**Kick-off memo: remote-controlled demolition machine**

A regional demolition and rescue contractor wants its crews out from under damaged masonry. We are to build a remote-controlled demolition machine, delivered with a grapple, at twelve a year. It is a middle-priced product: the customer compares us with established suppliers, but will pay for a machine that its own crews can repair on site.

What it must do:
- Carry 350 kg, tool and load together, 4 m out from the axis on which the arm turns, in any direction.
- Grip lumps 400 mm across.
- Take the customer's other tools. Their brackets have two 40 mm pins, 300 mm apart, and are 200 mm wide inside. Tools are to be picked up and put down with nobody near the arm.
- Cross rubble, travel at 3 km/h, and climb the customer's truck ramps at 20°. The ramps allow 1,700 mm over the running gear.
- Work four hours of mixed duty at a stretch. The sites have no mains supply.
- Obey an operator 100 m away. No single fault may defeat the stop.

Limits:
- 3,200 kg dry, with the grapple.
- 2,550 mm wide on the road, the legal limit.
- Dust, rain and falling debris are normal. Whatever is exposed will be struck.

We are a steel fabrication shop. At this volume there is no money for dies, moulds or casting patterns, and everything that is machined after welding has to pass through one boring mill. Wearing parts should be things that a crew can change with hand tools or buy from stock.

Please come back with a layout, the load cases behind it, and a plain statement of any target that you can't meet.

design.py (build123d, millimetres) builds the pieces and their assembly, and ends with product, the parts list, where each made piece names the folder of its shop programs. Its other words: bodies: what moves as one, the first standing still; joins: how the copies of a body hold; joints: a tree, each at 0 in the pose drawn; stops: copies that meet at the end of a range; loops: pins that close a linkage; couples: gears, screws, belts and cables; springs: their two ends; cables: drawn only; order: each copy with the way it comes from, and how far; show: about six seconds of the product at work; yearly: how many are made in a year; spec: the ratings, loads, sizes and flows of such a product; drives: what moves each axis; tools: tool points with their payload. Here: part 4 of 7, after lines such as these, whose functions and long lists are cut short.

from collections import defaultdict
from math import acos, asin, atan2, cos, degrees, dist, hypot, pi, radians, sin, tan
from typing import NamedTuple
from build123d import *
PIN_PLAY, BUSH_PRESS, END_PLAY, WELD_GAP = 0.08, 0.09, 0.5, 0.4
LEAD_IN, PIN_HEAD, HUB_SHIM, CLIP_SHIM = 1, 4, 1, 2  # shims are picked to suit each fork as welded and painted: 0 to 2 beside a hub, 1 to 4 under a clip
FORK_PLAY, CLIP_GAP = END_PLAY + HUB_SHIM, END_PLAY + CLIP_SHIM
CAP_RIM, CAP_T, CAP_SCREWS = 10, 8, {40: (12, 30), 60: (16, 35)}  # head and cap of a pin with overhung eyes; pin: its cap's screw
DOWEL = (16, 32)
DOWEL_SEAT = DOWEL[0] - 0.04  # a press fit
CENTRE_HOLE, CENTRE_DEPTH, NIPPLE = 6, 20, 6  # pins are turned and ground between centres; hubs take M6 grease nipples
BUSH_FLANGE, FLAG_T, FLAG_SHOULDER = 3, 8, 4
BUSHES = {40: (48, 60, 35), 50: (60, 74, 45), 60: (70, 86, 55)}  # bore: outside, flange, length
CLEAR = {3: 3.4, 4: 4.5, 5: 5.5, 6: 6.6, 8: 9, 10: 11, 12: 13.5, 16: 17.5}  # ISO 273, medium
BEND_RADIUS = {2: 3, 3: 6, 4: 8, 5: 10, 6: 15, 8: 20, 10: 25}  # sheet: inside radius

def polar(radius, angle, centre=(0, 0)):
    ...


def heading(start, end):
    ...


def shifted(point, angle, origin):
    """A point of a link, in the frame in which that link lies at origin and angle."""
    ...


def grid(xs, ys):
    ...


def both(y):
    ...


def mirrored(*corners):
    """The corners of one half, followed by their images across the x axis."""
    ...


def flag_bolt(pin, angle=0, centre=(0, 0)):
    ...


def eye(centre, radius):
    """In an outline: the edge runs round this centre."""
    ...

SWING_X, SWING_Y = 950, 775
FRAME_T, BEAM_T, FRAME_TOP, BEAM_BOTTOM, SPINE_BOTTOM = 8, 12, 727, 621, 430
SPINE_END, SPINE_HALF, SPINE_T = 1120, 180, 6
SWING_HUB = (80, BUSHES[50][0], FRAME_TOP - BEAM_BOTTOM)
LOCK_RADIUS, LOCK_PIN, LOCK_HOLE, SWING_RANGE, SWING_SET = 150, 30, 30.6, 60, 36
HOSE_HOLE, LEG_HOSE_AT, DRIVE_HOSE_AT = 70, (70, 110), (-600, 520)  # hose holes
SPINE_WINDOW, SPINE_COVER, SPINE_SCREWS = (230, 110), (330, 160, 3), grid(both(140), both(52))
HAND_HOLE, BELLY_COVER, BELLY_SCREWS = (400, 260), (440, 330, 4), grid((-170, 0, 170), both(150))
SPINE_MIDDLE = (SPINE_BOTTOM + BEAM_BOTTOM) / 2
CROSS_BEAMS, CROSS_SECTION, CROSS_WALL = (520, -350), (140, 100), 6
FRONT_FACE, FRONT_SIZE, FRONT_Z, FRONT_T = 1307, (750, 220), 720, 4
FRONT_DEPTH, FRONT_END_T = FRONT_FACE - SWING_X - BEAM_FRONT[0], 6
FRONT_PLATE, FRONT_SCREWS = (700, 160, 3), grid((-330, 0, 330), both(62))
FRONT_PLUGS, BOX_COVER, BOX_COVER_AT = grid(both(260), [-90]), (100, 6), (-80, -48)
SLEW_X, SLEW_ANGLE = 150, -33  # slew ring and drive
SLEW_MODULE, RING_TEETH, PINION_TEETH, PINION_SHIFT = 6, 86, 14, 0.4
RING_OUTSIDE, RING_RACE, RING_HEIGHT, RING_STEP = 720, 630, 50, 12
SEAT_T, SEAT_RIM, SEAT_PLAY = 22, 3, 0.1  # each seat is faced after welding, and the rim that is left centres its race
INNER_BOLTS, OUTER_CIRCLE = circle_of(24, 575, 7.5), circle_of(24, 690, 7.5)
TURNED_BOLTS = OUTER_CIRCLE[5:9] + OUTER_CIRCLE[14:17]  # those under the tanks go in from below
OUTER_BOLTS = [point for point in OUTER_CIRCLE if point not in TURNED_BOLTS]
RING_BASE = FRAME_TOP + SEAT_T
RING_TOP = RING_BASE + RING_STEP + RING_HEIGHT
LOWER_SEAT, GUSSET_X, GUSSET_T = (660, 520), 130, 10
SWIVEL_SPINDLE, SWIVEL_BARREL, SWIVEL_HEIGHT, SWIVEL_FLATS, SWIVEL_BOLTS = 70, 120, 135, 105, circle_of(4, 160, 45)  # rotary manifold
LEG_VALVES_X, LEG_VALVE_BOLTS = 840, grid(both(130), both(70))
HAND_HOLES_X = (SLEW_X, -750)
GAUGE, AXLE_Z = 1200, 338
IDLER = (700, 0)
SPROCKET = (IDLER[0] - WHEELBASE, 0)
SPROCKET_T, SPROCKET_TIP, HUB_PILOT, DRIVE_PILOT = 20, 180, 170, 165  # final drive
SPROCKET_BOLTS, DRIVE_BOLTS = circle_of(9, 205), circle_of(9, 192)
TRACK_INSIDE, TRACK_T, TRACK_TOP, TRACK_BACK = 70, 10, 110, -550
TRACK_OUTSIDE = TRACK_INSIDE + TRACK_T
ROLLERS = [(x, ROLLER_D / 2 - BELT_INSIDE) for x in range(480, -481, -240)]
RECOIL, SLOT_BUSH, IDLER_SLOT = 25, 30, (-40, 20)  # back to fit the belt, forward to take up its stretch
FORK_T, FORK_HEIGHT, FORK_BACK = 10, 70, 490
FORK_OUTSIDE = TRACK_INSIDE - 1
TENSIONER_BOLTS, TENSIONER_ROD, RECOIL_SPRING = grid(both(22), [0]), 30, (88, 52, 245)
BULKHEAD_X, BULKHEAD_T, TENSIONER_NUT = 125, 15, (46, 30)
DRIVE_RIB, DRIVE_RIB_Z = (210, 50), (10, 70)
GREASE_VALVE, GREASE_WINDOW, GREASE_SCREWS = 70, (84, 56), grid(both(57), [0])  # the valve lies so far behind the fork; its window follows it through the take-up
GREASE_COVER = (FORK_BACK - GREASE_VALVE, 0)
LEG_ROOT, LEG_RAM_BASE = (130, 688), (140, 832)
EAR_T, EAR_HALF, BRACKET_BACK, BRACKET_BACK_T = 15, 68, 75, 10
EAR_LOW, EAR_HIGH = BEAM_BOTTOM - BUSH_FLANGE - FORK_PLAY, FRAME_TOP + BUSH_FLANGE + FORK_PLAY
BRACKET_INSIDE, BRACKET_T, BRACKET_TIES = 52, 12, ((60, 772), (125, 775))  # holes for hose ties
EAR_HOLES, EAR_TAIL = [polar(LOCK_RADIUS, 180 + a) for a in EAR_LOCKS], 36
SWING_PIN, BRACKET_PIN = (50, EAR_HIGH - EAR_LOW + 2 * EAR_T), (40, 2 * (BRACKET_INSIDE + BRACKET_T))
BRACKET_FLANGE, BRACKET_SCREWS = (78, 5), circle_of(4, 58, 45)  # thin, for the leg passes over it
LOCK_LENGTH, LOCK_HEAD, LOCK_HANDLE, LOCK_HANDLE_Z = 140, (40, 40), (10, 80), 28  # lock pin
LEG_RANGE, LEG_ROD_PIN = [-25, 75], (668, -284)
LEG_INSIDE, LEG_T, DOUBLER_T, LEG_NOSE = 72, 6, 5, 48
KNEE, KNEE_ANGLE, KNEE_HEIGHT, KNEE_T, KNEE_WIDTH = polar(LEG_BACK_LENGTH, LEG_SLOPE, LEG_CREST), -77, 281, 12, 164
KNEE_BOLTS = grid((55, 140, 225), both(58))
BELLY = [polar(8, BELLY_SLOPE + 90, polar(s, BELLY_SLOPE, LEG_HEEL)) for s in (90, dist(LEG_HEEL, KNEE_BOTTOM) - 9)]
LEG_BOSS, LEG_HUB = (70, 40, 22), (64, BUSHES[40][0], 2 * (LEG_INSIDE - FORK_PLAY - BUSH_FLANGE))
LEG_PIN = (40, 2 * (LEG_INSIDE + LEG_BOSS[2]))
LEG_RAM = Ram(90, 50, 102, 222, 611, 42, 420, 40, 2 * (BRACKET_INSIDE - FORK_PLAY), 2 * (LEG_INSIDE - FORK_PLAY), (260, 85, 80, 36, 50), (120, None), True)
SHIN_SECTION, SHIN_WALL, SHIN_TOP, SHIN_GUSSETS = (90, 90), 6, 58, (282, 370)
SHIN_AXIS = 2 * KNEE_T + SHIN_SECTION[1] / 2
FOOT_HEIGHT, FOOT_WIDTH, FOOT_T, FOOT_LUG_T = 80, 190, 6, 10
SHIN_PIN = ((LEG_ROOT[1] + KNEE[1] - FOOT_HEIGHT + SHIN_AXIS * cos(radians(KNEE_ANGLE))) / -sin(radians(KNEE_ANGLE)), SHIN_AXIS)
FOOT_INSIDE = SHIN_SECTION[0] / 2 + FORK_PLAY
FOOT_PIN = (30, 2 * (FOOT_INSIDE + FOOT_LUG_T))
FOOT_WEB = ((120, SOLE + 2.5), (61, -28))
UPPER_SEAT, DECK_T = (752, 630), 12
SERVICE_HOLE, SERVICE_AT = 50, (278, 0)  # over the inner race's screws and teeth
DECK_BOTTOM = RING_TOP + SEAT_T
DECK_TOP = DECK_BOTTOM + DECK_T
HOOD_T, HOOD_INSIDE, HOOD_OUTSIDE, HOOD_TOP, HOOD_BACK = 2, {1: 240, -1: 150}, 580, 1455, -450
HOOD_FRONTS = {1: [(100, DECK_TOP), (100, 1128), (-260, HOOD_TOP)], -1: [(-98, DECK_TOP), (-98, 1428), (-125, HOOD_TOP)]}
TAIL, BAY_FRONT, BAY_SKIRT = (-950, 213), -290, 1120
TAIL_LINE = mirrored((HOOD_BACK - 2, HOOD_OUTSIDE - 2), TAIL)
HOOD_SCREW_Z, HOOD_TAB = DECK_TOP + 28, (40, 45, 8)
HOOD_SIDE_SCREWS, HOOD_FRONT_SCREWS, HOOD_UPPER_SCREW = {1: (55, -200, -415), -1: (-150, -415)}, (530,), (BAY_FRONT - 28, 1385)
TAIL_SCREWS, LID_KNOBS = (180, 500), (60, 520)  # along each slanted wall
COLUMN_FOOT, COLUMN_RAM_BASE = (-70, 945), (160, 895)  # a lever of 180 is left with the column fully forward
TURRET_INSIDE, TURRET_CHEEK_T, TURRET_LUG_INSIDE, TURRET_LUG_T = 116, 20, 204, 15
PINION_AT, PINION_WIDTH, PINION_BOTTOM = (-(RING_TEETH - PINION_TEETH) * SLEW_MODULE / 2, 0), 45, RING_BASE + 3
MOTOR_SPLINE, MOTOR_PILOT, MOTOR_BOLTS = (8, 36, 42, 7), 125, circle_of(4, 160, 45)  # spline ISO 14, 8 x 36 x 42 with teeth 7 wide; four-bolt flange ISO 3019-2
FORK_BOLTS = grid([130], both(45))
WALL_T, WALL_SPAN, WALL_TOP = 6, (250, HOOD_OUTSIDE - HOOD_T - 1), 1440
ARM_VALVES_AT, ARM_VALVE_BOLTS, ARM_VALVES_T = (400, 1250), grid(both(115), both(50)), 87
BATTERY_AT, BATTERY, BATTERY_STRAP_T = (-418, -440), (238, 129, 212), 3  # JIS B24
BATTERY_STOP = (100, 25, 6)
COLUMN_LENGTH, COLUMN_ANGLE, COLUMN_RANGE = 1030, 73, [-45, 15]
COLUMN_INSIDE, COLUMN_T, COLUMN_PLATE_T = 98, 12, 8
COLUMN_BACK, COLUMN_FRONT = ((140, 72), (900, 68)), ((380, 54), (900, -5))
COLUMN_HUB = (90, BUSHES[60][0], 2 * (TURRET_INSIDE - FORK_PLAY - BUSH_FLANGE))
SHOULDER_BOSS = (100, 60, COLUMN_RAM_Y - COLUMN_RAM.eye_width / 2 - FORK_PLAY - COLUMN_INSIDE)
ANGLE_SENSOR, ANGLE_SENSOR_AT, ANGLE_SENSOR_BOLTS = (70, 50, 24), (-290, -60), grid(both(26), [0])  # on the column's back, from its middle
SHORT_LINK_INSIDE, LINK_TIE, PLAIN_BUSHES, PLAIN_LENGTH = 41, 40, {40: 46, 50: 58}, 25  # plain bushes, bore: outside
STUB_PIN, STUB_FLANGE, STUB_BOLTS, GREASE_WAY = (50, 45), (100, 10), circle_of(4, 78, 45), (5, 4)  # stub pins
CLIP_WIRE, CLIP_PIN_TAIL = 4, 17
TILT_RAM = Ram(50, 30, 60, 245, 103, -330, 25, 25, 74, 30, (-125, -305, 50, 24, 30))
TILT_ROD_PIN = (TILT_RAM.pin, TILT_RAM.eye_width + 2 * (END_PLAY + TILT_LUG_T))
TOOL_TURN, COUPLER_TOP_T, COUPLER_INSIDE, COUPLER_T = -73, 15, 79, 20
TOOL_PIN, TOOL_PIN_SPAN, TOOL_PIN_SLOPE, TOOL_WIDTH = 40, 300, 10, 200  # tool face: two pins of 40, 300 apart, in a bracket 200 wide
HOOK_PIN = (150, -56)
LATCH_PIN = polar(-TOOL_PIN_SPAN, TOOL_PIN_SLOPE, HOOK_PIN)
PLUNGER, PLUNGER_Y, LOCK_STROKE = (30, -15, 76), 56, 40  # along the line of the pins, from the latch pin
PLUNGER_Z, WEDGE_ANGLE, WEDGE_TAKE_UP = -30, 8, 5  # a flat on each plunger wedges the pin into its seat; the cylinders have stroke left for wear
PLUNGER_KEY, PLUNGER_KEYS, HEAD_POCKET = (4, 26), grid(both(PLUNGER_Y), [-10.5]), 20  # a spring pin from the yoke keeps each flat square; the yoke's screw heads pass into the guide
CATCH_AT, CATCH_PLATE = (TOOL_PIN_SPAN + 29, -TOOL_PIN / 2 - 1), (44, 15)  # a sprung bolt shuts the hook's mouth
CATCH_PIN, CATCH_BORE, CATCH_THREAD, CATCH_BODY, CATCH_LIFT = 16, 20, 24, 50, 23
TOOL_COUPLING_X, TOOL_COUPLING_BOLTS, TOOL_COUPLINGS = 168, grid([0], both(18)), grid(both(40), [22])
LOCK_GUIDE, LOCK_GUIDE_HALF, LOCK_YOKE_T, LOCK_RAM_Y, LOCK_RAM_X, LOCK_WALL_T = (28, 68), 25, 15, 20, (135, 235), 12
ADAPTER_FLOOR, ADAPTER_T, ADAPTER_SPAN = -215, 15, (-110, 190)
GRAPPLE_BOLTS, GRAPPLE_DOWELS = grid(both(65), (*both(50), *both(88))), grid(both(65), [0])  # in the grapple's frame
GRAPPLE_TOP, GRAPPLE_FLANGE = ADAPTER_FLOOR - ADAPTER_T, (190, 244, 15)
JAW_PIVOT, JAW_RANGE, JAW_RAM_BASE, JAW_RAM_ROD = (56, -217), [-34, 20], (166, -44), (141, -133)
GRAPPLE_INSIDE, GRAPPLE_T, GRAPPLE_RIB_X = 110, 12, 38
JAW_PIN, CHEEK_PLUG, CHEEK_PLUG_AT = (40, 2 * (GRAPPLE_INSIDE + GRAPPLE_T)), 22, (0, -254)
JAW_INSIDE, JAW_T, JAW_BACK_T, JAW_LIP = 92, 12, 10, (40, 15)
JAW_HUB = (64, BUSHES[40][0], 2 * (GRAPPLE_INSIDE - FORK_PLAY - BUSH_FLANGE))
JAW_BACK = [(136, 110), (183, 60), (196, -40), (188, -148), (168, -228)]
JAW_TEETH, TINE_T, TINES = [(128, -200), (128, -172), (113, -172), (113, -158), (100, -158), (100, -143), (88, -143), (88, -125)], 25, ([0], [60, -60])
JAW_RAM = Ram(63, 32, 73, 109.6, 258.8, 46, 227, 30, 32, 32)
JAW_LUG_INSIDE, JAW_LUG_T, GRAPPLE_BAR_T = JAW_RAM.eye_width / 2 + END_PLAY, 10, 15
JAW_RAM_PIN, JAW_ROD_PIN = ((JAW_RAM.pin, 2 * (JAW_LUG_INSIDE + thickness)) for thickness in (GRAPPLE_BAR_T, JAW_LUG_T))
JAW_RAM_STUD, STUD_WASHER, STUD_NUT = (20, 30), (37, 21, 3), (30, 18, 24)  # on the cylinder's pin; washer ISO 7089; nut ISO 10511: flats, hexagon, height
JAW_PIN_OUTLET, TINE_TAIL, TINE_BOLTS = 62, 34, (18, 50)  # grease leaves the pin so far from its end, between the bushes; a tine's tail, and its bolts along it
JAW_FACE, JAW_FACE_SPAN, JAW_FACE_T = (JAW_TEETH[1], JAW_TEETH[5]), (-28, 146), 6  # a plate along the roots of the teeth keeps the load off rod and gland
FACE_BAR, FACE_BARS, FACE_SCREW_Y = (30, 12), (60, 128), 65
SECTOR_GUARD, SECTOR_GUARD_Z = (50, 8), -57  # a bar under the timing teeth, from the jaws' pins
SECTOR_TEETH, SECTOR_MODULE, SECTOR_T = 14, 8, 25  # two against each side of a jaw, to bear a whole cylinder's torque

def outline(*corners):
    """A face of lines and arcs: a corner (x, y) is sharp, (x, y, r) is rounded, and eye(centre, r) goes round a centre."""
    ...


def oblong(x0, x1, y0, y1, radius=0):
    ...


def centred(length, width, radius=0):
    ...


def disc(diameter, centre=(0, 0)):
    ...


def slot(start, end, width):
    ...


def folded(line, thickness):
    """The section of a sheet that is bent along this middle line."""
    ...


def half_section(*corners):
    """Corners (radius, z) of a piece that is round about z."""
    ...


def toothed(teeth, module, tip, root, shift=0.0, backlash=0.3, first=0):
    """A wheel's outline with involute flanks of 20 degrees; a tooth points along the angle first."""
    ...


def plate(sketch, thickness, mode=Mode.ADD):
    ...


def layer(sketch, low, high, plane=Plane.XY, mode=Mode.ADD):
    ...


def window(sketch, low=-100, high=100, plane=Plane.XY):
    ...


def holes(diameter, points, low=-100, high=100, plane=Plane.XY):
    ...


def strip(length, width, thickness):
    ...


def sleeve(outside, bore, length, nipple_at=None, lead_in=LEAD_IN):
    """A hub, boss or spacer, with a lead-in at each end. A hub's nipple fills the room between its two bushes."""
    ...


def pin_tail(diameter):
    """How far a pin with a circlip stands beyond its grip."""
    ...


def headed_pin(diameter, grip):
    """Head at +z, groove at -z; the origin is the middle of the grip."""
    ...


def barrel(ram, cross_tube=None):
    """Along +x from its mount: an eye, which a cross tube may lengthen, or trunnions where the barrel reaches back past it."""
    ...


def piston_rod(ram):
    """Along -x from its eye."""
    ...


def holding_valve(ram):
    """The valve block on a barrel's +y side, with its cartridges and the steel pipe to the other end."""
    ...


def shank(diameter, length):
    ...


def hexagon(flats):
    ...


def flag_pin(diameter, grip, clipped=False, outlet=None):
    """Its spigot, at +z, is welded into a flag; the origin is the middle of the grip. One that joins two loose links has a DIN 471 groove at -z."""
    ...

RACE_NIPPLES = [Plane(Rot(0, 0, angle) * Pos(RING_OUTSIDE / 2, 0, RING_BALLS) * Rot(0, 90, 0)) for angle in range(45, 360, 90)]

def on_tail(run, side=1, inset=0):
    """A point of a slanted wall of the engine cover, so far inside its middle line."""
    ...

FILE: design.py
def make_lock_wall():
    with BuildPart() as piece:
        plate(oblong(-COUPLER_INSIDE, COUPLER_INSIDE, -26, 50), LOCK_WALL_T)
        holes(CLEAR[10], grid(both(LOCK_RAM_Y), [0]))
        holes(28, grid(both(PLUNGER_Y), [0]))  # for the key and the punch
    return piece.part


def make_lock_guide():
    start, end = LOCK_GUIDE
    with BuildPart() as piece:
        plate(oblong(-COUPLER_INSIDE, COUPLER_INSIDE, -LOCK_GUIDE_HALF, LOCK_GUIDE_HALF), end - start)
        holes(PLUNGER[0], grid(both(PLUNGER_Y), [0]))
        holes(HEAD_POCKET, grid(both(LOCK_RAM_Y), [0]))
        holes(NIPPLE, grid(both(PLUNGER_Y), [0]), 0, LOCK_GUIDE_HALF, Plane.XZ)
    return piece.part


def make_lock_yoke():
    with BuildPart() as piece:
        plate(slot((-PLUNGER_Y, 0), (PLUNGER_Y, 0), 40), LOCK_YOKE_T)
        holes(CLEAR[10], grid((*both(PLUNGER_Y), *both(LOCK_RAM_Y)), [0]))
        holes(PLUNGER_KEY[0], PLUNGER_KEYS)
    return piece.part


def make_plunger():
    """Its flat, toward +y, slides under the tool's pin and wedges it up. The slope is too small to be pushed back."""
    diameter, tip, end = PLUNGER
    r, latch = (diameter - PIN_PLAY) / 2, (-PLUNGER_Z, -end)
    touch = polar(TOOL_PIN / 2, 180 - WEDGE_ANGLE, latch)
    low, high = polar(-40, 90 - WEDGE_ANGLE, touch), polar(60, 90 - WEDGE_ANGLE, touch)
    with BuildPart() as piece:
        revolve(half_section((0, 0), (r - 1, 0), (r, -1), (r, tip - end + 3), (r - 3, tip - end), (0, tip - end)), Axis.Z)
        window(outline(low, high, (high[0], low[1])), plane=Plane.YZ)
        holes(10, [(0, 0)], -22, 0)
        key, (_, y), floor = PLUNGER_KEY[0] / 2, PLUNGER_KEYS[0], LOCK_YOKE_T - PLUNGER_KEY[1] - 1
        revolve(Pos(0, y) * half_section((0, 0), (key, 0), (key, floor), (0, floor - 0.6 * key)), Axis((0, y, 0), (0, 0, 1)), mode=Mode.SUBTRACT)
    return piece.part


def make_catch_plate():
    with BuildPart() as piece:
        plate(centred(CATCH_PLATE[0], 2 * COUPLER_INSIDE), CATCH_PLATE[1])
        holes(CATCH_THREAD, [(0, 0)])
    return piece.part


INDEX_PLUNGER = "single-acting hydraulic latch cylinder 20/16 x 23, M24 x 2, 25 MPa, sprung out and drawn in by oil above 15 MPa, hardened rod with bevelled nose, keyed against turning"


def make_index_body():
    with BuildPart() as piece:
        layer(disc(CATCH_THREAD), -CATCH_PLATE[1], 0)
        layer(hexagon(30), 0, 10)
        layer(disc(28), 10, CATCH_BODY)
        holes(CATCH_PIN + 0.1, [(0, 0)], -CATCH_PLATE[1], 0)
        holes(CATCH_BORE, [(0, 0)], 0, CATCH_LIFT + 5)
    return piece.part


def make_index_pin():
    """The tool's pin pushes it aside by its bevel, and it springs up behind. The unlock line draws it in once the plungers are back, so no hand comes near."""
    r, piston, tip = CATCH_PIN / 2, CATCH_BORE / 2 - 0.1, -CATCH_PLATE[1] - CATCH_LIFT
    with BuildPart() as piece:
        revolve(half_section((0, tip), (r, tip), (r, 0), (piston, 0), (piston, 5), (0, 5)), Axis.Z)
        window(outline((1 - r, tip - 1), (r + 1, tip - 1), (r + 1, tip + 2 * r)), plane=Plane.XZ)
    return piece.part


LOCK_RAM = "compact hydraulic cylinder 32/20 x 45, 25 MPa, sprung to the locked end, with check valve and lock switch"


def make_lock_barrel():
    length = LOCK_RAM_X[1] - LOCK_RAM_X[0]
    with BuildPart() as piece:
        layer(centred(39, 46, 4), -length, 0)
        holes(32, [(0, 0)], -40 - LOCK_STROKE - WEDGE_TAKE_UP, -20)
        holes(20.1, [(0, 0)], -length, -20)
        holes(10, [(0, 0)], -14, 0)
    return piece.part


def make_lock_rod():
    top = LOCK_RAM_X[1] - PLUNGER[2] - LOCK_YOKE_T - 20 - LOCK_STROKE
    with BuildPart() as piece:
        layer(disc(20), 0, top)
        layer(disc(31.9), top - 20, top)
        holes(10, [(0, 0)], 0, 20)
    return piece.part


def make_adapter_flange():
    half = TOOL_WIDTH / 2 + ADAPTER_T
    with BuildPart() as piece:
        plate(oblong(*ADAPTER_SPAN, -half - 6, half + 6, 8), ADAPTER_T)
        holes(CLEAR[12], [(y, x) for x, y in GRAPPLE_BOLTS])
        holes(DOWEL[0], [(y, x) for x, y in GRAPPLE_DOWELS])
        holes(60, [(0, 0)])
        holes(CLEAR[8], [(TOOL_COUPLING_X + x, y) for x, y in TOOL_COUPLING_BOLTS])
    return piece.part


def make_tool_coupling():
    """The coupler's two hoses plug in here, by hand through the adapter's windows; the block shares their oil between the jaws."""
    with BuildPart() as piece:
        layer(centred(30, 110, 3), 0, 40)
        for point in TOOL_COUPLINGS:
            layer(disc(19, point), -75, 0, Plane.YZ)
            layer(disc(28, point), -62, -28, Plane.YZ)
        holes(8, TOOL_COUPLING_BOLTS, 0, 16)
    return piece.part


def make_adapter_side():
    back, front = ADAPTER_SPAN
    with BuildPart() as piece:
        plate(outline((back + 25, ADAPTER_FLOOR), (front - 2, ADAPTER_FLOOR), eye(HOOK_PIN, 39), (-40, -80, 200), eye(LATCH_PIN, 42), (-135, -175, 40)), ADAPTER_T)
        holes(TOOL_PIN + WELD_GAP, [HOOK_PIN, LATCH_PIN])
        window(outline((135, ADAPTER_FLOOR + 16, 10), (135, -105, 10), (25, -120, 30), (-15, ADAPTER_FLOOR + 16, 10)))
    return piece.part


def make_tool_pin():
    with BuildPart() as piece:
        plate(disc(TOOL_PIN), TOOL_WIDTH + 2 * ADAPTER_T)
    return piece.part


# ================================================================ Grapple
def make_grapple_flange():
    with BuildPart() as piece:
        plate(centred(GRAPPLE_FLANGE[0], GRAPPLE_FLANGE[1] + 44, 8), GRAPPLE_FLANGE[2])
        holes(12, GRAPPLE_BOLTS)
        holes(DOWEL_SEAT, GRAPPLE_DOWELS)
        holes(2 * JAW_LUG_INSIDE - 1, [(0, 0)])  # for the hoses
    return piece.part


def make_grapple_cheek():
    (x, z), top = JAW_PIVOT, -GRAPPLE_FLANGE[2]
    with BuildPart() as piece:
        plate(outline((85, top), (78, -150, 100), eye((x, z), 40), (24, z - 42, 10), (14, z + SECTOR_GUARD_Z), (-14, z + SECTOR_GUARD_Z), (-24, z - 42, 10), eye((-x, z), 40), (-78, -150, 100), (-85, top)), GRAPPLE_T)
        holes(JAW_PIN[0], [(x, z), (-x, z)])
        holes(10, [flag_bolt(JAW_PIN[0], 180, (x, z)), flag_bolt(JAW_PIN[0], 0, (-x, z))])
        holes(CHEEK_PLUG, [CHEEK_PLUG_AT])
    return piece.part


def make_cheek_plug():
    """Shuts the hole through which the timing teeth are greased."""
    with BuildPart() as piece:
        revolve(half_section((0, 0), (13.5, 0), (13.5, 3), (12.5, 4), (0, 4)), Axis.Z)
        shank(CHEEK_PLUG, GRAPPLE_T)
        window(hexagon(10), -3.5, 4)
    return piece.part


def make_grapple_rib():
    with BuildPart() as piece:
        plate(outline((0, 0), (20, 0), (20, -125), (6, -155), (0, -155)), GRAPPLE_T)
    return piece.part


def make_grapple_bar():
    """One of the two between which the jaws' cylinders hang."""
    x, z = JAW_RAM_BASE
    with BuildPart() as piece:
        plate(oblong(-x - 30, x + 30, z - 35, -GRAPPLE_FLANGE[2], 6), GRAPPLE_BAR_T)
        holes(JAW_RAM_PIN[0], [(x, z), (-x, z)])
    return piece.part


def make_jaw_side():
    """Toothed along its gripping edge."""
    with BuildPart() as piece:
        plate(outline(eye((0, 0), 43), (138, 122, 20), (189, 62, 80), (202, -40, 300), (194, -149, 200), (171, -244, 3), *JAW_TEETH), JAW_T)
        holes(JAW_HUB[0] + WELD_GAP, [(0, 0)])
    return piece.part


JAW_FOOT = Plane((*JAW_BACK[3], 0), *((*polar(1, heading(*JAW_BACK[3:]) + turn), 0) for turn in (0, 90)))  # the back's last flat, on which the tines sit


def jaw_back(tines):
    """Tapped for the tines' bolts, and notched at the top for the cylinder"""
    with BuildPart() as piece:
        plate(folded(JAW_BACK, JAW_BACK_T), 2 * JAW_INSIDE)
        window(Pos(*JAW_BACK[1]) * Rot(0, 0, heading(JAW_BACK[2], JAW_BACK[1])) * oblong(-82, 100, -40, 70), -40, 40)
        holes(12, grid(TINE_BOLTS, tines), -JAW_BACK_T, JAW_BACK_T, JAW_FOOT)
    return piece.part


def make_jaw_back():
    return jaw_back(TINES[0])


def make_second_jaw_back():
    return jaw_back(TINES[1])


def on_jaw_back(segment, run, height):
    """A point so far along a flat of the jaw's back, and so far outside its middle."""
    way = heading(*JAW_BACK[segment:segment + 2])
    return polar(height, way + 90, polar(run, way, JAW_BACK[segment]))


def on_jaw_face(run, depth):
    """A point so far up the jaw's face plate, and so far behind its middle."""
    way = heading(*JAW_FACE)
    return polar(depth, way - 90, polar(run, way, JAW_FACE[0]))


def make_jaw_lug():
    """Runs down the back to the lip, behind the tines; the face plate lies on its edge."""
    inside, end, bend = -JAW_BACK_T / 2, dist(*JAW_BACK[3:]) - JAW_LIP[1], BEND_RADIUS[JAW_BACK_T]
    with BuildPart() as piece:
        plate(outline(on_jaw_back(2, 74, inside), (*on_jaw_back(3, 0.4, inside), bend), on_jaw_back(3, end, inside), on_jaw_back(3, end, inside - 26),
                      (*on_jaw_face(JAW_FACE_SPAN[0] - 5, JAW_FACE_T / 2), 3), on_jaw_face(10, JAW_FACE_T / 2), eye(JAW_RAM_ROD, 28), (168, -115, 10)), JAW_LUG_T)
        holes(JAW_ROD_PIN[0], [JAW_RAM_ROD])
    return piece.part


def make_jaw_face():
    with BuildPart() as piece:
        plate(oblong(*JAW_FACE_SPAN, 1 - JAW_INSIDE, JAW_INSIDE - 1, 6), JAW_FACE_T)
        holes(CLEAR[10], grid(FACE_BARS, both(FACE_SCREW_Y)))
    return piece.part


def make_face_bar():
    with BuildPart() as piece:
        plate(centred(FACE_BAR[0], 2 * JAW_INSIDE), FACE_BAR[1])
        holes(10, grid([0], both(FACE_SCREW_Y)))
    return piece.part


def make_sector_guard():
    return strip(SECTOR_GUARD[0], JAW_PIN[1], SECTOR_GUARD[1])


def make_jaw_lip():
    """Carries the tines' load across to the sides"""
    return strip(JAW_LIP[0], 2 * JAW_INSIDE, JAW_LIP[1])


def make_jaw_hub():
    return sleeve(*JAW_HUB, nipple_at=0)


def make_tine():
    """Its tail is bolted and welded to the jaw's back, and its heel is welded under the lip, which takes the pull off the tail's root; a round relief parts the two."""
    out, end = JAW_BACK_T / 2, dist(*JAW_BACK[3:])
    with BuildPart() as piece:
        layer(outline(on_jaw_back(3, 4, out), (*on_jaw_back(3, 0, TINE_TAIL), 6), (*on_jaw_back(3, end + 2, TINE_TAIL), 60), (188, -268, 80), (171, -335, 5), (154, -335, 5), (149, -278, 80),
                      (*on_jaw_back(3, end + 12, -36), 10), on_jaw_back(3, end, -36), on_jaw_back(3, end, out - 12), (*on_jaw_back(3, end + 9, out - 12), 6), (*on_jaw_back(3, end + 9, out), 6)), -TINE_T / 2, TINE_T / 2)
        holes(CLEAR[12], grid(TINE_BOLTS, [0]), 0, TINE_TAIL + 5, JAW_FOOT)
    return piece.part


def make_timing_sector():
    """Meshes with the other jaw's, so that both close together."""
    pitch, half = SECTOR_TEETH * SECTOR_MODULE / 2, 2.5 * 360 / SECTOR_TEETH
    root = pitch - 1.25 * SECTOR_MODULE
    with BuildPart() as piece:
        plate(toothed(SECTOR_TEETH, SECTOR_MODULE, pitch + 0.85 * SECTOR_MODULE, root, backlash=0.6), SECTOR_T)
        plate(outline(eye((0, 0), JAW_HUB[0] / 2 + 8), *mirrored(polar(root + 0.5, half), polar(2 * pitch, half), (2 * pitch, 0))), SECTOR_T, Mode.INTERSECT)
        holes(JAW_HUB[0] + WELD_GAP, [(0, 0)])
    return piece.part


def make_tilt_rod_pin():
    return headed_pin(*TILT_ROD_PIN)


def make_jaw_pin():
    """Greased through a nipple in the middle of its flag."""
    return flag_pin(*JAW_PIN, outlet=JAW_PIN_OUTLET)


def make_jaw_cylinder_pin():
    """Head at +z; a lock nut clamps its washer to the shoulder at -z, which stands proud of bars and shim."""
    (diameter, grip), (thread, length), c = JAW_RAM_PIN, JAW_RAM_STUD, LEAD_IN
    r, head, h, shoulder = (diameter - PIN_PLAY) / 2, diameter / 2 + 4, grip / 2, -grip / 2 - CLIP_GAP
    with BuildPart() as piece:
        revolve(half_section((0, h + PIN_HEAD), (head - c, h + PIN_HEAD), (head, h + PIN_HEAD - c), (head, h), (r, h), (r, shoulder + c), (r - c, shoulder), (thread / 2, shoulder),
                             (thread / 2, shoulder - length + c), (thread / 2 - c, shoulder - length), (0, shoulder - length)), Axis.Z)
        holes(CENTRE_HOLE, [(0, 0)], shoulder - length, shoulder - length + CENTRE_DEPTH)
        holes(CENTRE_HOLE, [(0, 0)], h + PIN_HEAD - CENTRE_DEPTH, h + PIN_HEAD)
    return piece.part


def make_washer_m20():
    outside, bore, thickness = STUD_WASHER
    with BuildPart() as piece:
        layer(disc(outside) - disc(bore), 0, thickness)
    return piece.part


def make_lock_nut_m20():
    flats, body, height = STUD_NUT
    with BuildPart() as piece:
        layer(hexagon(flats), 0, body)
        layer(disc(flats - 2), body, height)
        holes(JAW_RAM_STUD[0], [(0, 0)])
    return piece.part


def make_jaw_rod_pin():
    return headed_pin(*JAW_ROD_PIN)


def make_tilt_barrel():
    return barrel(TILT_RAM)


def make_tilt_rod():
    return piston_rod(TILT_RAM)


def make_tilt_valve():
    return holding_valve(TILT_RAM)


def make_jaw_barrel():
    return barrel(JAW_RAM)


def make_jaw_rod():
    return piston_rod(JAW_RAM)


# ================================================================ Where each copy lies, what holds it, and when it goes on
PLACES, BODIES = defaultdict(list), defaultdict(list)
JOINS, GROUPS, JOINTS, LOOPS, STOPS, COUPLES, DRIVES, SPRINGS, CABLES = ([] for _ in range(9))
FRONT, BACK, LEFT, RIGHT, UP, DOWN = (1, 0, 0), (-1, 0, 0), (0, 1, 0), (0, -1, 0), (0, 0, 1), (0, 0, -1)


def link(point, angle=0, y=0):
    """The frame of a link that starts at point (x, z) and rises at angle."""
    return Pos(point[0], y, point[1]) * Rot(0, -angle, 0)


def upright(point=(0, 0), y=0, angle=0):
    """For a plate whose outline is a side view."""
    return link(point, angle, y) * Rot(90, 0, 0)


def across(point, y=0, side=1, angle=0):
    """For a piece whose z points to that side, and whose x rises at angle."""
    return link(point, angle, y) * Rot(-90 * side, 0, 0)


def facing(point, way=1):
    """For a piece whose z points forward or back; its x then lies across."""
    return Pos(*point) * Rot(90, 90 * way, 0)


def spanning(start, end):
    """For a strip that runs from start to end in the side view."""
    return link(((start[0] + end[0]) / 2, (start[1] + end[1]) / 2), heading(start, end))


def spot(frame, x=0, y=0, z=0):
    return [round(v, 3) for v in (frame * Pos(x, y, z)).position]


def bearing(frame, way):
    return [round(v, 6) for v in (frame * Pos(*way)).position - frame.position]


def rising(angle):
    return cos(radians(angle)), 0, sin(radians(angle))


def copies(piece, shape):
    return [place * shape for place in PLACES[piece]]


class Bench:
    """A sub-assembly: its copies in the order in which they go on. Places and ways count in its frame."""

    def __init__(self, name, body, frame, steps=None):
        self.name, self.body, self.frame, self.steps = name, body, frame, [] if steps is None else steps

    def at(self, body, frame):
        """The same sub-assembly, carried on in another body's frame."""
        return Bench(self.name, body, frame, self.steps)

    def lay(self, piece, place, body=None, **joins):
        PLACES[piece].append(self.frame * place)
        name = f"{piece}-{len(PLACES[piece])}"
        BODIES[body or self.body].append(name)
        for how, others in joins.items():
            JOINS.extend([name, other, how] for other in ([others] if isinstance(others, str) else others))
        return name

    def step(self, names, way, travel=1200, **more):
        self.steps.append({"put": names, **({"from": bearing(self.frame, way), "travel": travel} if way and self.steps else {}), **more})

    def route(self, names, *moves, **more):
        """Copies that go in round a corner: the moves lead from their place outward."""
        self.steps.append({"put": names, "path": [bearing(self.frame, move) for move in moves], **more})

    def put(self, piece, place=Pos(), way=None, body=None, travel=1200, **joins):
        """One copy, which comes along its own z unless a way is given."""
        name = self.lay(piece, place, body, **joins)
        self.step([name], way or bearing(place, UP), travel)
        return name

    def pair(self, piece, y, point=(0, 0), angle=0, way=None, **joins):
        """A plate on each side."""
        return [self.put(piece, upright(point, side * y, angle), way or (0, side, 0), **joins) for side in (1, -1)]

    def screws(self, piece, place, points=((0, 0),), travel=0):
        names = [self.lay(piece, place * Pos(*point)) for point in points]
        self.step(names, bearing(place, UP), travel or int(piece.rpartition("x")[2]) + 10)
        return names

    def bushes(self, bore, hub, size, plain=None):
        """A hub's two bushes and its grease nipple. They are flanged, unless a plain one is named, and a shim is stuck to each flange with grease."""
        piece, _, number = hub.rpartition("-")
        place, (outside, _, length) = self.frame.inverse() * PLACES[piece][int(number) - 1], size
        for turn in (0, 180):
            self.put(plain or f"Bush {bore}", place * Rot(turn, 0, 0) * Pos(0, 0, (length - PLAIN_LENGTH * bool(plain)) / 2), travel=BUSHES[bore][2] + 5, press=hub)
            if not plain:
                self.put(f"Hub shim {bore}", place * Rot(turn, 0, 0) * Pos(0, 0, length / 2 + BUSH_FLANGE), travel=12)
        self.put("Grease nipple", place * Pos(outside / 2, 0, 0) * Rot(0, 90, 0), travel=20)

    def shim(self, size, place, then=None):
        name, way = self.lay(f"Shim {size[0]}", place * Rot(180, 0, 0) * Pos(0, 0, size[1] / 2)), bearing(place, DOWN)
        self.route([name], [CLIP_PIN_TAIL * v for v in way], then) if then else self.step([name], way, CLIP_PIN_TAIL)

    def circlip(self, pin, size, place, then=None):
        self.shim(size, place, then)
        self.put(f"Circlip {size[0]}", place * Rot(180, 0, 0) * Pos(0, 0, size[1] / 2 + CLIP_GAP + 0.05), travel=12, snap=pin)

    def pin(self, piece, size, place, then=None):
        """A headed pin, its shim and its circlip; in a narrow place it comes sideways first, from then."""
        name, length = self.lay(piece, place), size[1] + pin_tail(size[0])
        self.route([name], bearing(place, (0, 0, length + END_PLAY)), then) if then else self.step([name], bearing(place, UP), length + 8)
        self.circlip(name, size, place, then)
        return name

    def capped(self, piece, size, place):
        """A pin with overhung eyes, its cap and the cap's screw."""
        name, end = self.put(piece, place, travel=size[1] + 15), place * Rot(180, 0, 0) * Pos(0, 0, size[1] / 2)
        self.put(f"Pin cap {size[0]}", end * Pos(0, 0, CAP_T / 2), travel=20)
        self.screws("Bolt M{}x{}".format(*CAP_SCREWS[size[0]]), end * Pos(0, 0, CAP_T))
        return name

    def flagged(self, piece, size, place):
        """A pin with its flag, whose tail points along the place's x."""
        diameter, grip = size
        unit = Bench(f"{piece} {len(PLACES[piece]) + 1}".lower(), self.body, self.frame * place)
        unit.put(f"Flag {diameter}", Pos(0, 0, (grip + FLAG_T) / 2), weld=(name := unit.put(piece)))
        self.add(unit, bearing(place, UP), grip + 15)
        self.screws("Bolt M10x20", place * Pos(0, 0, grip / 2 + FLAG_T), [flag_bolt(diameter)])
        return name

    def stub(self, place):
        """A stub pin whose flange bears on the place."""
        self.put("Stub pin", place, travel=STUB_PIN[1] + 5)
        self.screws("Bolt M10x25", place * Pos(0, 0, STUB_FLANGE[1]), STUB_BOLTS)
        self.put("Grease nipple", place * Pos(0, 0, STUB_FLANGE[1]), travel=20)

    def add(self, other, way, travel=1200, **more):
        GROUPS.append({"group": other.name, "steps": other.steps})
        self.step([f"@{other.name}"], way, travel, **more)


def hinge(name, on, moves, frame, point=(0, 0), travel=None, axis=RIGHT, **more):
    JOINTS.append({"name": name, "type": "hinge", "on": on, "moves": moves, "at": spot(frame, point[0], 0, point[1]), "axis": bearing(frame, axis), **({"range": travel} if travel else {}), **more})


def slide(name, on, moves, frame, travel, axis=FRONT, stops=None, **more):
    JOINTS.append({"name": name, "type": "slide", "on": on, "moves": moves, "at": spot(frame), "axis": bearing(frame, axis), "range": travel, **more})
    STOPS.extend({"joint": name, "at": end, "between": stops} for end in (travel if stops else ()))


def loop(first, second, frame, point):
    LOOPS.append({"between": [first, second], "at": spot(frame, point[0], 0, point[1]), "axis": bearing(frame, RIGHT)})


def drive(joint, by, rated, speed, brake=True):
    """Rated at working pressure, in the pose as drawn and on the stroke that lifts or grips. Relief valves open 15% higher; holding valves are the cylinders' brakes."""
    DRIVES.append({"joint": joint, "by": by[:2], "rated": round(rated), "peak": round(1.15 * rated), "speed": speed, "brake": brake})


class Actuator:
    """A cylinder as it is delivered, lying from mount to rod pin in a frame's side view."""

    def __init__(self, name, kind, ram, frame, mount, end, y=0, valve=None, bodies=None):
        self.ram, self.length, self.angle = ram, dist(mount, end), heading(mount, end)
        self.frame = frame * link(mount, self.angle, y)
        self.bodies = bodies or (f"{name} barrel", f"{name} rod")
        self.bench = Bench(f"{name} cylinder", self.bodies[0], self.frame)
        self.copies = [self.bench.lay(f"{kind} barrel", upright()), self.bench.lay(f"{kind} rod", upright((self.length, 0)), self.bodies[1])]
        if valve is not None:
            self.valve = self.frame * Rot(valve, 0, 0)
            self.copies.append(self.bench.lay(f"{kind} valve", Rot(valve, 0, 0) * upright()))
        self.bench.step(self.copies, None)
        for end, x in enumerate((0, self.length)):
            if ram.greased[end] is not None:
                self.bench.put("Grease nipple", upright((x, 0)) * Location(ram.nipple(end)), body=self.bodies[end], travel=20)
        if ram.sensed:
            self.sensor = self.valve * upright() * Location(ram.sensor)
            self.bench.put("Pressure sensor", self.frame.inverse() * self.sensor, travel=20)
        self.travel = [round(ram.closed - self.length, 2), round(ram.closed + ram.stroke - self.length, 2)]

    def between(self, base, moved):
        """Pins it between two bodies."""
        shell, rod = self.bodies
        hinge(f"{shell} swing", base, shell, self.frame)
        slide(f"{rod} stroke", shell, rod, self.frame, self.travel, stops=self.copies[:2])
        loop(rod, moved, self.frame, (self.length, 0))

    def lever(self, frame, pivot):
        """Metres from a pivot to the cylinder's line, in the pose as drawn."""
        return abs((self.frame.inverse() * frame * link(pivot)).position.Z) / 1000


CHASSIS = Rot(0, 0, -90)
machine = Bench("machine", "chassis", CHASSIS)

# ---------------------------------------------------------------- Frame
floor = machine.put("Spine floor", Pos(0, 0, SPINE_BOTTOM + SPINE_T / 2))
spine = machine.pair("Spine side", SPINE_HALF - SPINE_T / 2, weld=floor)
ENDS = [Rot(0, 0, turn) for turn in (0, 180)]
for end in ENDS:
    machine.put("Spine end", end * facing((SPINE_END + FRAME_T / 2, 0, SPINE_MIDDLE)), weld=[floor, *spine])
frame_deck = machine.put("Frame deck", Pos(0, 0, FRAME_TOP - FRAME_T / 2), weld=spine)
for side, wall in zip((1, -1), spine):
    for x in both(GUSSET_X):
        machine.put("Frame gusset", facing((SLEW_X + x, side * SPINE_HALF, FRAME_TOP - FRAME_T), side), DOWN, weld=[wall, frame_deck])
machine.put("Lower ring seat", Pos(SLEW_X, 0, FRAME_TOP), weld=frame_deck)
BEAM_MIDDLE, beam_plates, swing_hubs = (FRAME_TOP + BEAM_BOTTOM) / 2, [], []
for end in ENDS:
    beam = machine.at("chassis", CHASSIS * end * Pos(SWING_X, 0, 0))
    under = beam.put("Beam plate", Pos(0, 0, BEAM_BOTTOM + BEAM_T / 2), weld=spine)
    webs = [beam.put(web, Pos(0, 0, BEAM_MIDDLE), weld=under) for web in ("Outer beam web", "Inner beam web")]
    over = beam.put("Beam plate", Pos(0, 0, FRAME_TOP - BEAM_T / 2), weld=[*webs, frame_deck])
    swing_hubs += [beam.put("Swing hub", Pos(0, side * SWING_Y, BEAM_MIDDLE) * Rot(0, 0, side * 120), weld=[under, over, *webs]) for side in (1, -1)]
    beam_plates.append((under, over))
front = Bench("front box", "chassis", CHASSIS * Pos(FRONT_FACE, 0, FRONT_Z))
front_box = front.put("Front box", upright())
for point in FRONT_SCREWS + FRONT_PLUGS:
    front.put("Weld nut M8", facing((-FRONT_T, 0, 0), -1) * Pos(*point), weld=front_box)
for side, wall in zip((1, -1), front.pair("Front box end", (FRONT_SIZE[0] - FRONT_END_T) / 2, weld=[front_box, *beam_plates[0]])):
    front.put("Weld nut M12", across(BOX_COVER_AT, side * (FRONT_SIZE[0] / 2 - FRONT_END_T), -side), BACK, weld=wall)
machine.add(front, FRONT)
cross_beams = [machine.put("Cross beam", Pos(x, 0, SPINE_BOTTOM - CROSS_SECTION[1] / 2) * Rot(0, 0, 90), DOWN, weld=spine) for x in CROSS_BEAMS]
TRACKS = {"left": 1, "right": -1}
TRACK_FRAMES = {name: CHASSIS * Pos(0, side * GAUGE / 2, AXLE_Z) for name, side in TRACKS.items()}
spring_bulkheads = {}
for name, side in TRACKS.items():
    track, outward = machine.at("chassis", TRACK_FRAMES[name]), (0, side, 0)
    inner = track.put("Inner track plate", upright(y=-side * (TRACK_INSIDE + TRACK_T / 2)), outward, weld=cross_beams)
    for z in DRIVE_RIB_Z:
        track.put("Drive rib", Pos(CROSS_BEAMS[1] - CROSS_SECTION[0] / 2, -side * TRACK_OUTSIDE, z) * Rot(90 + 90 * side, 0, 0), BACK, weld=[inner, cross_beams[1]])
    top = track.put("Track top plate", Pos(-10, 0, TRACK_TOP - FRAME_T / 2), outward, weld=inner)
    bulkhead = spring_bulkheads[name] = track.put("Spring bulkhead", facing((BULKHEAD_X - BULKHEAD_T / 2, 0, 0)), outward, weld=[inner, top])
    track.put("Outer track plate", upright(y=side * (TRACK_INSIDE + TRACK_T / 2)), outward, weld=[top, bulkhead])
for hub in swing_hubs:
    machine.bushes(50, hub, SWING_HUB)
for end, (under, _) in zip(ENDS, beam_plates):
    for y in both(LEG_HOSE_AT[1]):
        machine.put("Beam grommet", end * Pos(SWING_X + LEG_HOSE_AT[0], y, FRAME_TOP), snap=under)
for side, wall in zip((1, -1), spine):
    machine.put("Wall grommet", across(DRIVE_HOSE_AT, side * SPINE_HALF, side), snap=wall)

# ---------------------------------------------------------------- Tracks
for name, side in TRACKS.items():
    frame, outward = TRACK_FRAMES[name], (0, side, 0)
    track, fork = machine.at("chassis", frame), Bench(f"{name} idler", f"{name} fork", frame)
    fork.put("Idler fork")
    tensioner = fork.put("Tensioner", facing((FORK_BACK, 0, 0)) * Rot(0, 0, 90), BACK)
    fork.screws("Bolt M10x25", facing((FORK_BACK + FORK_T, 0, 0)) * Rot(0, 0, 90), TENSIONER_BOLTS)
    spring = fork.put("Recoil spring", facing((BULKHEAD_X, 0, 0)), BACK)
    track.add(fork, FRONT)
    rod_nut = track.lay("Tensioner nut", facing((BULKHEAD_X - BULKHEAD_T, 0, 0), -1), fork.body)
    track.route([rod_nut], (-40, 0, 0), (0, 0, -300))
    idler = track.lay("Idler", across(IDLER), f"{name} idler")
    track.step([idler, track.lay("Idler shaft", across(IDLER), fork.body)], FRONT)
    for way in (1, -1):
        track.put("Slot bush", across(IDLER, way * (FORK_OUTSIDE + TRACK_T / 2 + 1), way), body=fork.body, travel=30)
        track.at(fork.body, frame).screws("Bolt M16x45", across(IDLER, way * (TRACK_OUTSIDE + 1), way))
    for number, centre in enumerate(ROLLERS, 1):
        track.step([track.lay("Roller", across(centre), f"{name} roller {number}"), track.lay("Roller shaft", across(centre))], DOWN)
        hinge(f"{name} roller {number}", "chassis", f"{name} roller {number}", frame, centre, axis=LEFT)
        for way in (1, -1):
            track.screws("Bolt M16x35", across(centre, way * TRACK_OUTSIDE, way))
    final_drive = [track.lay("Drive motor", across(SPROCKET, 0, side)), track.lay("Drive hub", across(SPROCKET, 0, side), f"{name} sprocket")]
    track.step(final_drive, outward)
    track.screws("Cap screw M12x30", across(SPROCKET, -side * TRACK_OUTSIDE, -side), DRIVE_BOLTS, 130)
    wheel_side = track.at(f"{name} sprocket", frame)
    sprocket = wheel_side.put("Sprocket", upright(SPROCKET), outward)
    wheel_side.screws("Cap screw M12x40", across(SPROCKET, side * SPROCKET_T / 2, side), SPROCKET_BOLTS)
    track.put("Grease cover", across(GREASE_COVER, side * (TRACK_OUTSIDE + 1.5), side))
    track.screws("Bolt M8x12", across(GREASE_COVER, side * (TRACK_OUTSIDE + 3), side), GREASE_SCREWS)
    belt = track.lay("Track belt", Pos())
    track.step([belt], None, in_place="wound")  # an endless belt, levered on with the tensioner let off
    hinge(f"{name} track", "chassis", f"{name} sprocket", frame, SPROCKET, axis=LEFT)
    slide(f"{name} recoil", "chassis", fork.body, frame * link(IDLER), [-RECOIL, 0])
    STOPS.extend({"joint": f"{name} recoil", "at": at, "between": [copy, spring_bulkheads[name]]} for at, copy in ((-RECOIL, tensioner), (0, rod_nut)))
    hinge(f"{name} idler", fork.body, f"{name} idler", frame, IDLER, axis=LEFT)
    COUPLES.append({"follows": f"{name} idler", "drive": f"{name} track", "between": [idler, sprocket], "belt": belt})
    SPRINGS.append({"copy": spring, "from": ["chassis", spot(frame, BULKHEAD_X)], "to": [fork.body, spot(frame, BULKHEAD_X + RECOIL_SPRING[2])]})
    drive(f"{name} track", final_drive, 2500, 330)

# ---------------------------------------------------------------- Valves, manifold, slew ring and covers of the frame
tray, under_tray = Bench("leg valves", "chassis", CHASSIS * Pos(LEG_VALVES_X, 0, SPINE_BOTTOM)), Pos(0, 0, -BELLY_COVER[2]) * Rot(180, 0, 0)
tray.put("Valve tray", Pos(0, 0, -BELLY_COVER[2] / 2))
tray.put("Leg valve bank")
tray.screws("Bolt M10x20", under_tray, LEG_VALVE_BOLTS)
machine.add(tray, DOWN, 300)
machine.screws("Button screw M6x10", Pos(LEG_VALVES_X, 0, SPINE_BOTTOM) * under_tray, BELLY_SCREWS)
for end in ENDS:
    cover = end * facing((SPINE_END + FRAME_T, 0, SPINE_MIDDLE))
    machine.put("Spine cover", cover * Pos(0, 0, SPINE_COVER[2] / 2))
    machine.screws("Button screw M8x12", cover * Pos(0, 0, SPINE_COVER[2]), SPINE_SCREWS)
for x in HAND_HOLES_X:
    cover = Pos(x, 0, SPINE_BOTTOM) * Rot(180, 0, 0)
    machine.put("Belly cover", cover * Pos(0, 0, BELLY_COVER[2] / 2), travel=400)
    machine.screws("Button screw M6x10", cover * Pos(0, 0, BELLY_COVER[2]), BELLY_SCREWS)
slew_seat = machine.at("chassis", CHASSIS * Pos(SLEW_X, 0, FRAME_TOP))
slew_seat.step([slew_seat.lay("Manifold spindle", Pos()), slew_seat.lay("Manifold barrel", Rot(0, 0, SLEW_ANGLE), "turret")], UP)
slew_seat.screws("Cap screw M8x25", Pos(0, 0, 15), SWIVEL_BOLTS)
ring_gear = slew_seat.lay("Slew ring inner race", Pos(0, 0, SEAT_T))
slew_seat.step([ring_gear, slew_seat.lay("Slew ring outer race", Pos(0, 0, SEAT_T) * Rot(0, 0, SLEW_ANGLE), "turret")], UP)
for plane in RACE_NIPPLES:
    slew_seat.put("Grease nipple", Pos(0, 0, SEAT_T) * Rot(0, 0, SLEW_ANGLE) * Location(plane), body="turret", travel=20)
slew_seat.screws("Cap screw M16x70", Pos(0, 0, SEAT_T + RING_HEIGHT), INNER_BOLTS)
machine.put("Front plate", facing((FRONT_FACE + FRONT_PLATE[2] / 2, 0, FRONT_Z)))
machine.screws("Button screw M8x16", facing((FRONT_FACE + FRONT_PLATE[2], 0, FRONT_Z)), FRONT_SCREWS)
machine.screws("Button screw M8x12", facing((FRONT_FACE, 0, FRONT_Z)), FRONT_PLUGS)
for side in (1, -1):
    cover = across(shifted(BOX_COVER_AT, 0, (FRONT_FACE, FRONT_Z)), side * FRONT_SIZE[0] / 2, side)
    machine.put("Box cover", cover * Pos(0, 0, BOX_COVER[1] / 2), travel=100)
    machine.screws("Bolt M12x25", cover * Pos(0, 0, BOX_COVER[1]))

# ---------------------------------------------------------------- Legs
LEGS = {"front left": (1, 1), "front right": (1, -1), "rear left": (-1, 1), "rear right": (-1, -1)}
LEG_FRAMES, leg_rams = {}, {}
for name, (end, side) in LEGS.items():
    swing = LEG_FRAMES[name] = CHASSIS * Pos(end * SWING_X, side * SWING_Y, 0) * Rot(0, 0, side * (90 - end * SWING_SET))
    root = swing * link(LEG_ROOT)
    knee = root * link(KNEE, KNEE_ANGLE)
    ankle = knee * link(SHIN_PIN, -KNEE_ANGLE)

    bracket = Bench(f"{name} bracket", f"{name} bracket", swing)
    lower = bracket.put("Lower ear", Pos(0, 0, EAR_LOW - EAR_T / 2))
    back = bracket.put("Bracket back", facing((BRACKET_BACK + BRACKET_BACK_T / 2, 0, BEAM_MIDDLE)), UP, weld=lower)
    upper = bracket.put("Upper ear", Pos(0, 0, EAR_HIGH + EAR_T / 2) * Rot(90 - 90 * end * side, 0, 0), UP, weld=back)
    cheeks = bracket.pair("Bracket cheek", BRACKET_INSIDE + BRACKET_T / 2, weld=[lower, back, upper])
    bracket.bushes(40, bracket.put("Leg hub", across(LEG_ROOT, angle=-30), weld=cheeks), LEG_HUB)

    leg = Bench(f"{name} leg", f"{name} leg", root)
    belly = leg.put("Leg belly", spanning(*BELLY))
    halves = [leg.put("Left leg half", upright(), LEFT, weld=belly)]
    halves.append(leg.put("Right leg half", upright(), RIGHT, weld=[belly, *halves]))
    for way, half in zip((1, -1), halves):
        for doubler, centre in (("Root doubler", (0, 0)), ("Knee doubler", LEG_ROD_PIN)):
            patch = leg.put(doubler, upright(y=way * (LEG_INSIDE + LEG_T + DOUBLER_T / 2)), (0, way, 0), weld=half)
            leg.put("Leg boss", across(centre, way * (LEG_INSIDE + LEG_BOSS[2] / 2), way), weld=patch)
    leg.at(leg.body, knee).put("Knee flange", Pos(0, 0, KNEE_T / 2), weld=halves)

    shin = Bench(f"{name} shin", leg.body, knee)
    flange = shin.put("Shin flange", Pos(0, 0, 1.5 * KNEE_T))
    tube = shin.put("Shin tube", Pos(0, 0, SHIN_AXIS), weld=flange)
    shin.put("Shin cap", link((SHIN_TOP, SHIN_AXIS), 45) * Pos(0, 0, DOUBLER_T / 2), weld=tube)
    for x, way in grid(SHIN_GUSSETS, (1, -1)):
        shin.put("Shin gusset", facing((x, way * SHIN_SECTION[0] / 2, 2 * KNEE_T), way), UP, weld=[flange, tube])

    foot = Bench(f"{name} foot", f"{name} foot", ankle)
    pad = foot.put("Foot pad", upright())
    lugs = foot.pair("Foot lug", FOOT_INSIDE + FOOT_LUG_T / 2, way=UP, weld=pad)
    for turn in ENDS:
        foot.put("Foot web", turn * spanning(*FOOT_WEB), UP, weld=lugs)
    for way in (1, -1):
        foot.put("Hub shim 30", across((0, 0), way * FOOT_INSIDE, -way), travel=12)

    ram = leg_rams[name] = Actuator(name, "Leg", LEG_RAM, swing, LEG_RAM_BASE, shifted(LEG_ROD_PIN, 0, LEG_ROOT), valve=0)
    corner = machine.at(bracket.body, swing)
    corner.add(bracket, FRONT)
    corner.pin("Swing pin", SWING_PIN, Pos(0, 0, BEAM_MIDDLE))
    lock = Bench(f"{name} lock", f"{name} lock", swing * Pos(EAR_HOLES[0][0], end * side * EAR_HOLES[0][1], EAR_HIGH + EAR_T) * Rot(0, 0, 90))
    lock_pin = lock.put("Swing lock pin")
    lock.put("Lock pin handle", facing((-LOCK_HANDLE[1] / 2, 0, LOCK_HANDLE_Z)), travel=LOCK_HANDLE[1], press=lock_pin)
    corner.add(lock, UP, LOCK_LENGTH + 10)
    corner.add(ram.bench, rising(ram.angle))
    corner.put("Bracket pin", place := across(LEG_RAM_BASE, 0, end * side), travel=BRACKET_PIN[1] + 15)
    corner.screws("Sunk screw M6x16", place * Pos(0, 0, BRACKET_PIN[1] / 2 + BRACKET_FLANGE[1]), BRACKET_SCREWS)
    limb = machine.at(leg.body, root)
    limb.add(leg, rising(ram.angle))
    for centre in ((0, 0), LEG_ROD_PIN):
        limb.pin("Leg pin", LEG_PIN, across(centre, 0, -end * side))
    limb = machine.at(leg.body, knee)
    limb.add(shin, UP)
    limb.screws("Cap screw M12x25", Pos(0, 0, 2 * KNEE_T), KNEE_BOLTS)
    limb = machine.at(foot.body, ankle)
    limb.add(foot, DOWN)
    limb.pin("Foot pin", FOOT_PIN, across((0, 0), 0, -end * side))

    slide(lock.body, bracket.body, lock.body, lock.frame, [0, LOCK_LENGTH], UP, comes_out=True)
    STOPS.append({"joint": lock.body, "at": 0, "between": [lock_pin, upper]})
    hinge(f"{name} swing", "chassis", bracket.body, swing, (0, BEAM_MIDDLE), [-SWING_SET, SWING_RANGE - SWING_SET], (0, 0, -end * side),
          after={lock.body: LOCK_LENGTH}, holds_by=[lock_pin, beam_plates[end < 0][1]])
    STOPS.extend({"joint": f"{name} swing", "at": angle, "between": [back, beam_plates[end < 0][1]]} for angle in JOINTS[-1]["range"])
    hinge(f"{name} lift", bracket.body, leg.body, root, travel=LEG_RANGE)
    hinge(f"{name} ankle", leg.body, foot.body, ankle, slack=True)
    ram.between(bracket.body, leg.body)
    drive(f"{name} lift", ram.copies, LEG_RAM.push * ram.lever(swing, LEG_ROOT), 10)

# ---------------------------------------------------------------- Turret
TURRET = CHASSIS * Pos(SLEW_X, 0, 0) * Rot(0, 0, SLEW_ANGLE)
turret = Bench("turret", "turret", TURRET)
deck = turret.put("Turret deck", Pos(0, 0, DECK_TOP - DECK_T / 2))
seat = turret.put("Upper ring seat", Pos(0, 0, DECK_BOTTOM) * Rot(180, 0, 0), DOWN, weld=deck)
turret.pair("Deck rib", 170, (0, DECK_BOTTOM), way=DOWN, weld=deck)
turret_cheeks = turret.pair("Turret cheek", TURRET_INSIDE + TURRET_CHEEK_T / 2, way=UP, weld=deck)
turret.put("Turret rib", facing((232, 0, DECK_TOP)), UP, weld=[deck, *turret_cheeks])
turret.pair("Turret lug", TURRET_LUG_INSIDE + TURRET_LUG_T / 2, way=UP, weld=deck)
for way in (1, -1):
    turret.put("Battery stop", facing((BATTERY_AT[0] + way * (BATTERY[0] + BATTERY_STOP[2] + END_PLAY) / 2, BATTERY_AT[1], DECK_TOP + BATTERY_STOP[1] / 2)), UP, weld=deck)
equipment_walls, hood_screws = {}, {1: [], -1: [], 0: []}  # where each hood's screws bear; 0 is the engine cover
for side in (1, -1):
    wall = equipment_walls[side] = turret.put("Equipment wall", facing((BAY_FRONT + WALL_T / 2, 0, 0), side), UP, weld=deck)
    outward = Rot(0, 0, 90 * side)
    hood_screws[side] += [Pos(x, side * HOOD_OUTSIDE, HOOD_SCREW_Z) * outward * facing((0, 0, 0)) for x in HOOD_SIDE_SCREWS[side]]
    hood_screws[side] += [facing((HOOD_FRONTS[side][0][0] + HOOD_T / 2, side * y, HOOD_SCREW_Z)) for y in HOOD_FRONT_SCREWS]
    hood_screws[0] += [Pos(*on_tail(run, side, -HOOD_T / 2), HOOD_SCREW_Z) * Rot(0, 0, side * (heading(*TAIL_LINE[:2]) - 90)) * facing((0, 0, 0)) for run in TAIL_SCREWS]
    for place in hood_screws[side] + hood_screws[0][-2:]:
        turret.put("Hood tab", place * Pos(0, 0, -HOOD_T - HOOD_TAB[2] / 2), UP, weld=deck)
    for y, z in ARM_VALVE_BOLTS * (side > 0):
        turret.put("Weld nut M8", facing((BAY_FRONT + WALL_T, ARM_VALVES_AT[0] + y, ARM_VALVES_AT[1] + z)), travel=20, weld=wall)
    hood_screws[side].append(across(HOOD_UPPER_SCREW, side * HOOD_OUTSIDE, side, -90 * side))
    turret.put("Hood tab", hood_screws[side][-1] * Pos(0, 0, -HOOD_T - HOOD_TAB[2] / 2), weld=wall)
upper = machine.at("turret", TURRET)
upper.add(turret, UP)
upper.screws("Cap screw M16x60", Pos(0, 0, DECK_BOTTOM), OUTER_BOLTS)
upper.screws("Cap screw M16x70", Pos(0, 0, RING_BASE + RING_STEP) * Rot(180, 0, 0), [(x, -y) for x, y in TURNED_BOLTS], 400)
upper.put("Manifold seal", Pos(0, 0, DECK_BOTTOM), travel=100, press=deck)
upper.put("Service plug", Pos(*SERVICE_AT, DECK_TOP), travel=40, snap=deck)
upper.put("Torque fork", Pos(0, 0, DECK_TOP + FRAME_T / 2))
upper.screws("Bolt M10x20", Pos(0, 0, DECK_TOP + FRAME_T), FORK_BOLTS)

slew_drive = Bench("slew drive", "slew pinion", TURRET * Pos(*PINION_AT, 0) * Rot(0, 0, 180))
slew_motor = [slew_drive.lay("Slew motor", Pos(0, 0, DECK_TOP), "turret"), slew_drive.lay("Slew motor shaft", Pos(0, 0, DECK_TOP))]
slew_drive.step(slew_motor, None)
pinion = slew_drive.put("Slew pinion", Pos(0, 0, PINION_BOTTOM), DOWN)
slew_drive.put("Pinion washer", Pos(0, 0, PINION_BOTTOM - SPINE_T / 2), DOWN)
slew_drive.screws("Bolt M12x30", Pos(0, 0, PINION_BOTTOM - SPINE_T) * Rot(180, 0, 0))
upper.add(slew_drive, UP)
upper.screws("Cap screw M12x30", Pos(*PINION_AT, DECK_TOP + 18), MOTOR_BOLTS)
hinge("slew", "chassis", "turret", TURRET, (0, RING_TOP), axis=UP)
hinge("slew pinion", "turret", "slew pinion", slew_drive.frame, (0, PINION_BOTTOM), axis=UP)
COUPLES.append({"follows": "slew pinion", "drive": "slew", "ratio": -RING_TEETH / PINION_TEETH, "between": [pinion, ring_gear]})
drive("slew", slew_motor, 5500, 30)  # 400 cm3 x 20 MPa x 86 / 14, at 70% efficiency

# ---------------------------------------------------------------- Column
COLUMN = TURRET * link(COLUMN_FOOT, COLUMN_ANGLE)
column = Bench("column", "column", COLUMN)
column_back = column.put("Column back", spanning(*COLUMN_BACK))
column_sides = column.pair("Column side", COLUMN_INSIDE + COLUMN_T / 2, weld=column_back)
column.put("Column front", spanning(*COLUMN_FRONT), DOWN, weld=column_sides)
shoulder_bosses = [column.put("Shoulder boss", across((COLUMN_LENGTH, 0), side * (COLUMN_INSIDE + SHOULDER_BOSS[2] / 2), side, 90), weld=wall) for side, wall in zip((1, -1), column_sides)]
column.bushes(60, column.put("Column hub", across((0, 0), angle=-60), weld=column_sides), COLUMN_HUB)
ANGLE_SENSOR_SEAT = spanning(*COLUMN_BACK) * Pos(*ANGLE_SENSOR_AT, COLUMN_PLATE_T / 2)
column.put("Angle sensor", ANGLE_SENSOR_SEAT, travel=50)
column.screws("Cap screw M6x35", ANGLE_SENSOR_SEAT * Pos(0, 0, ANGLE_SENSOR[2]), ANGLE_SENSOR_BOLTS)
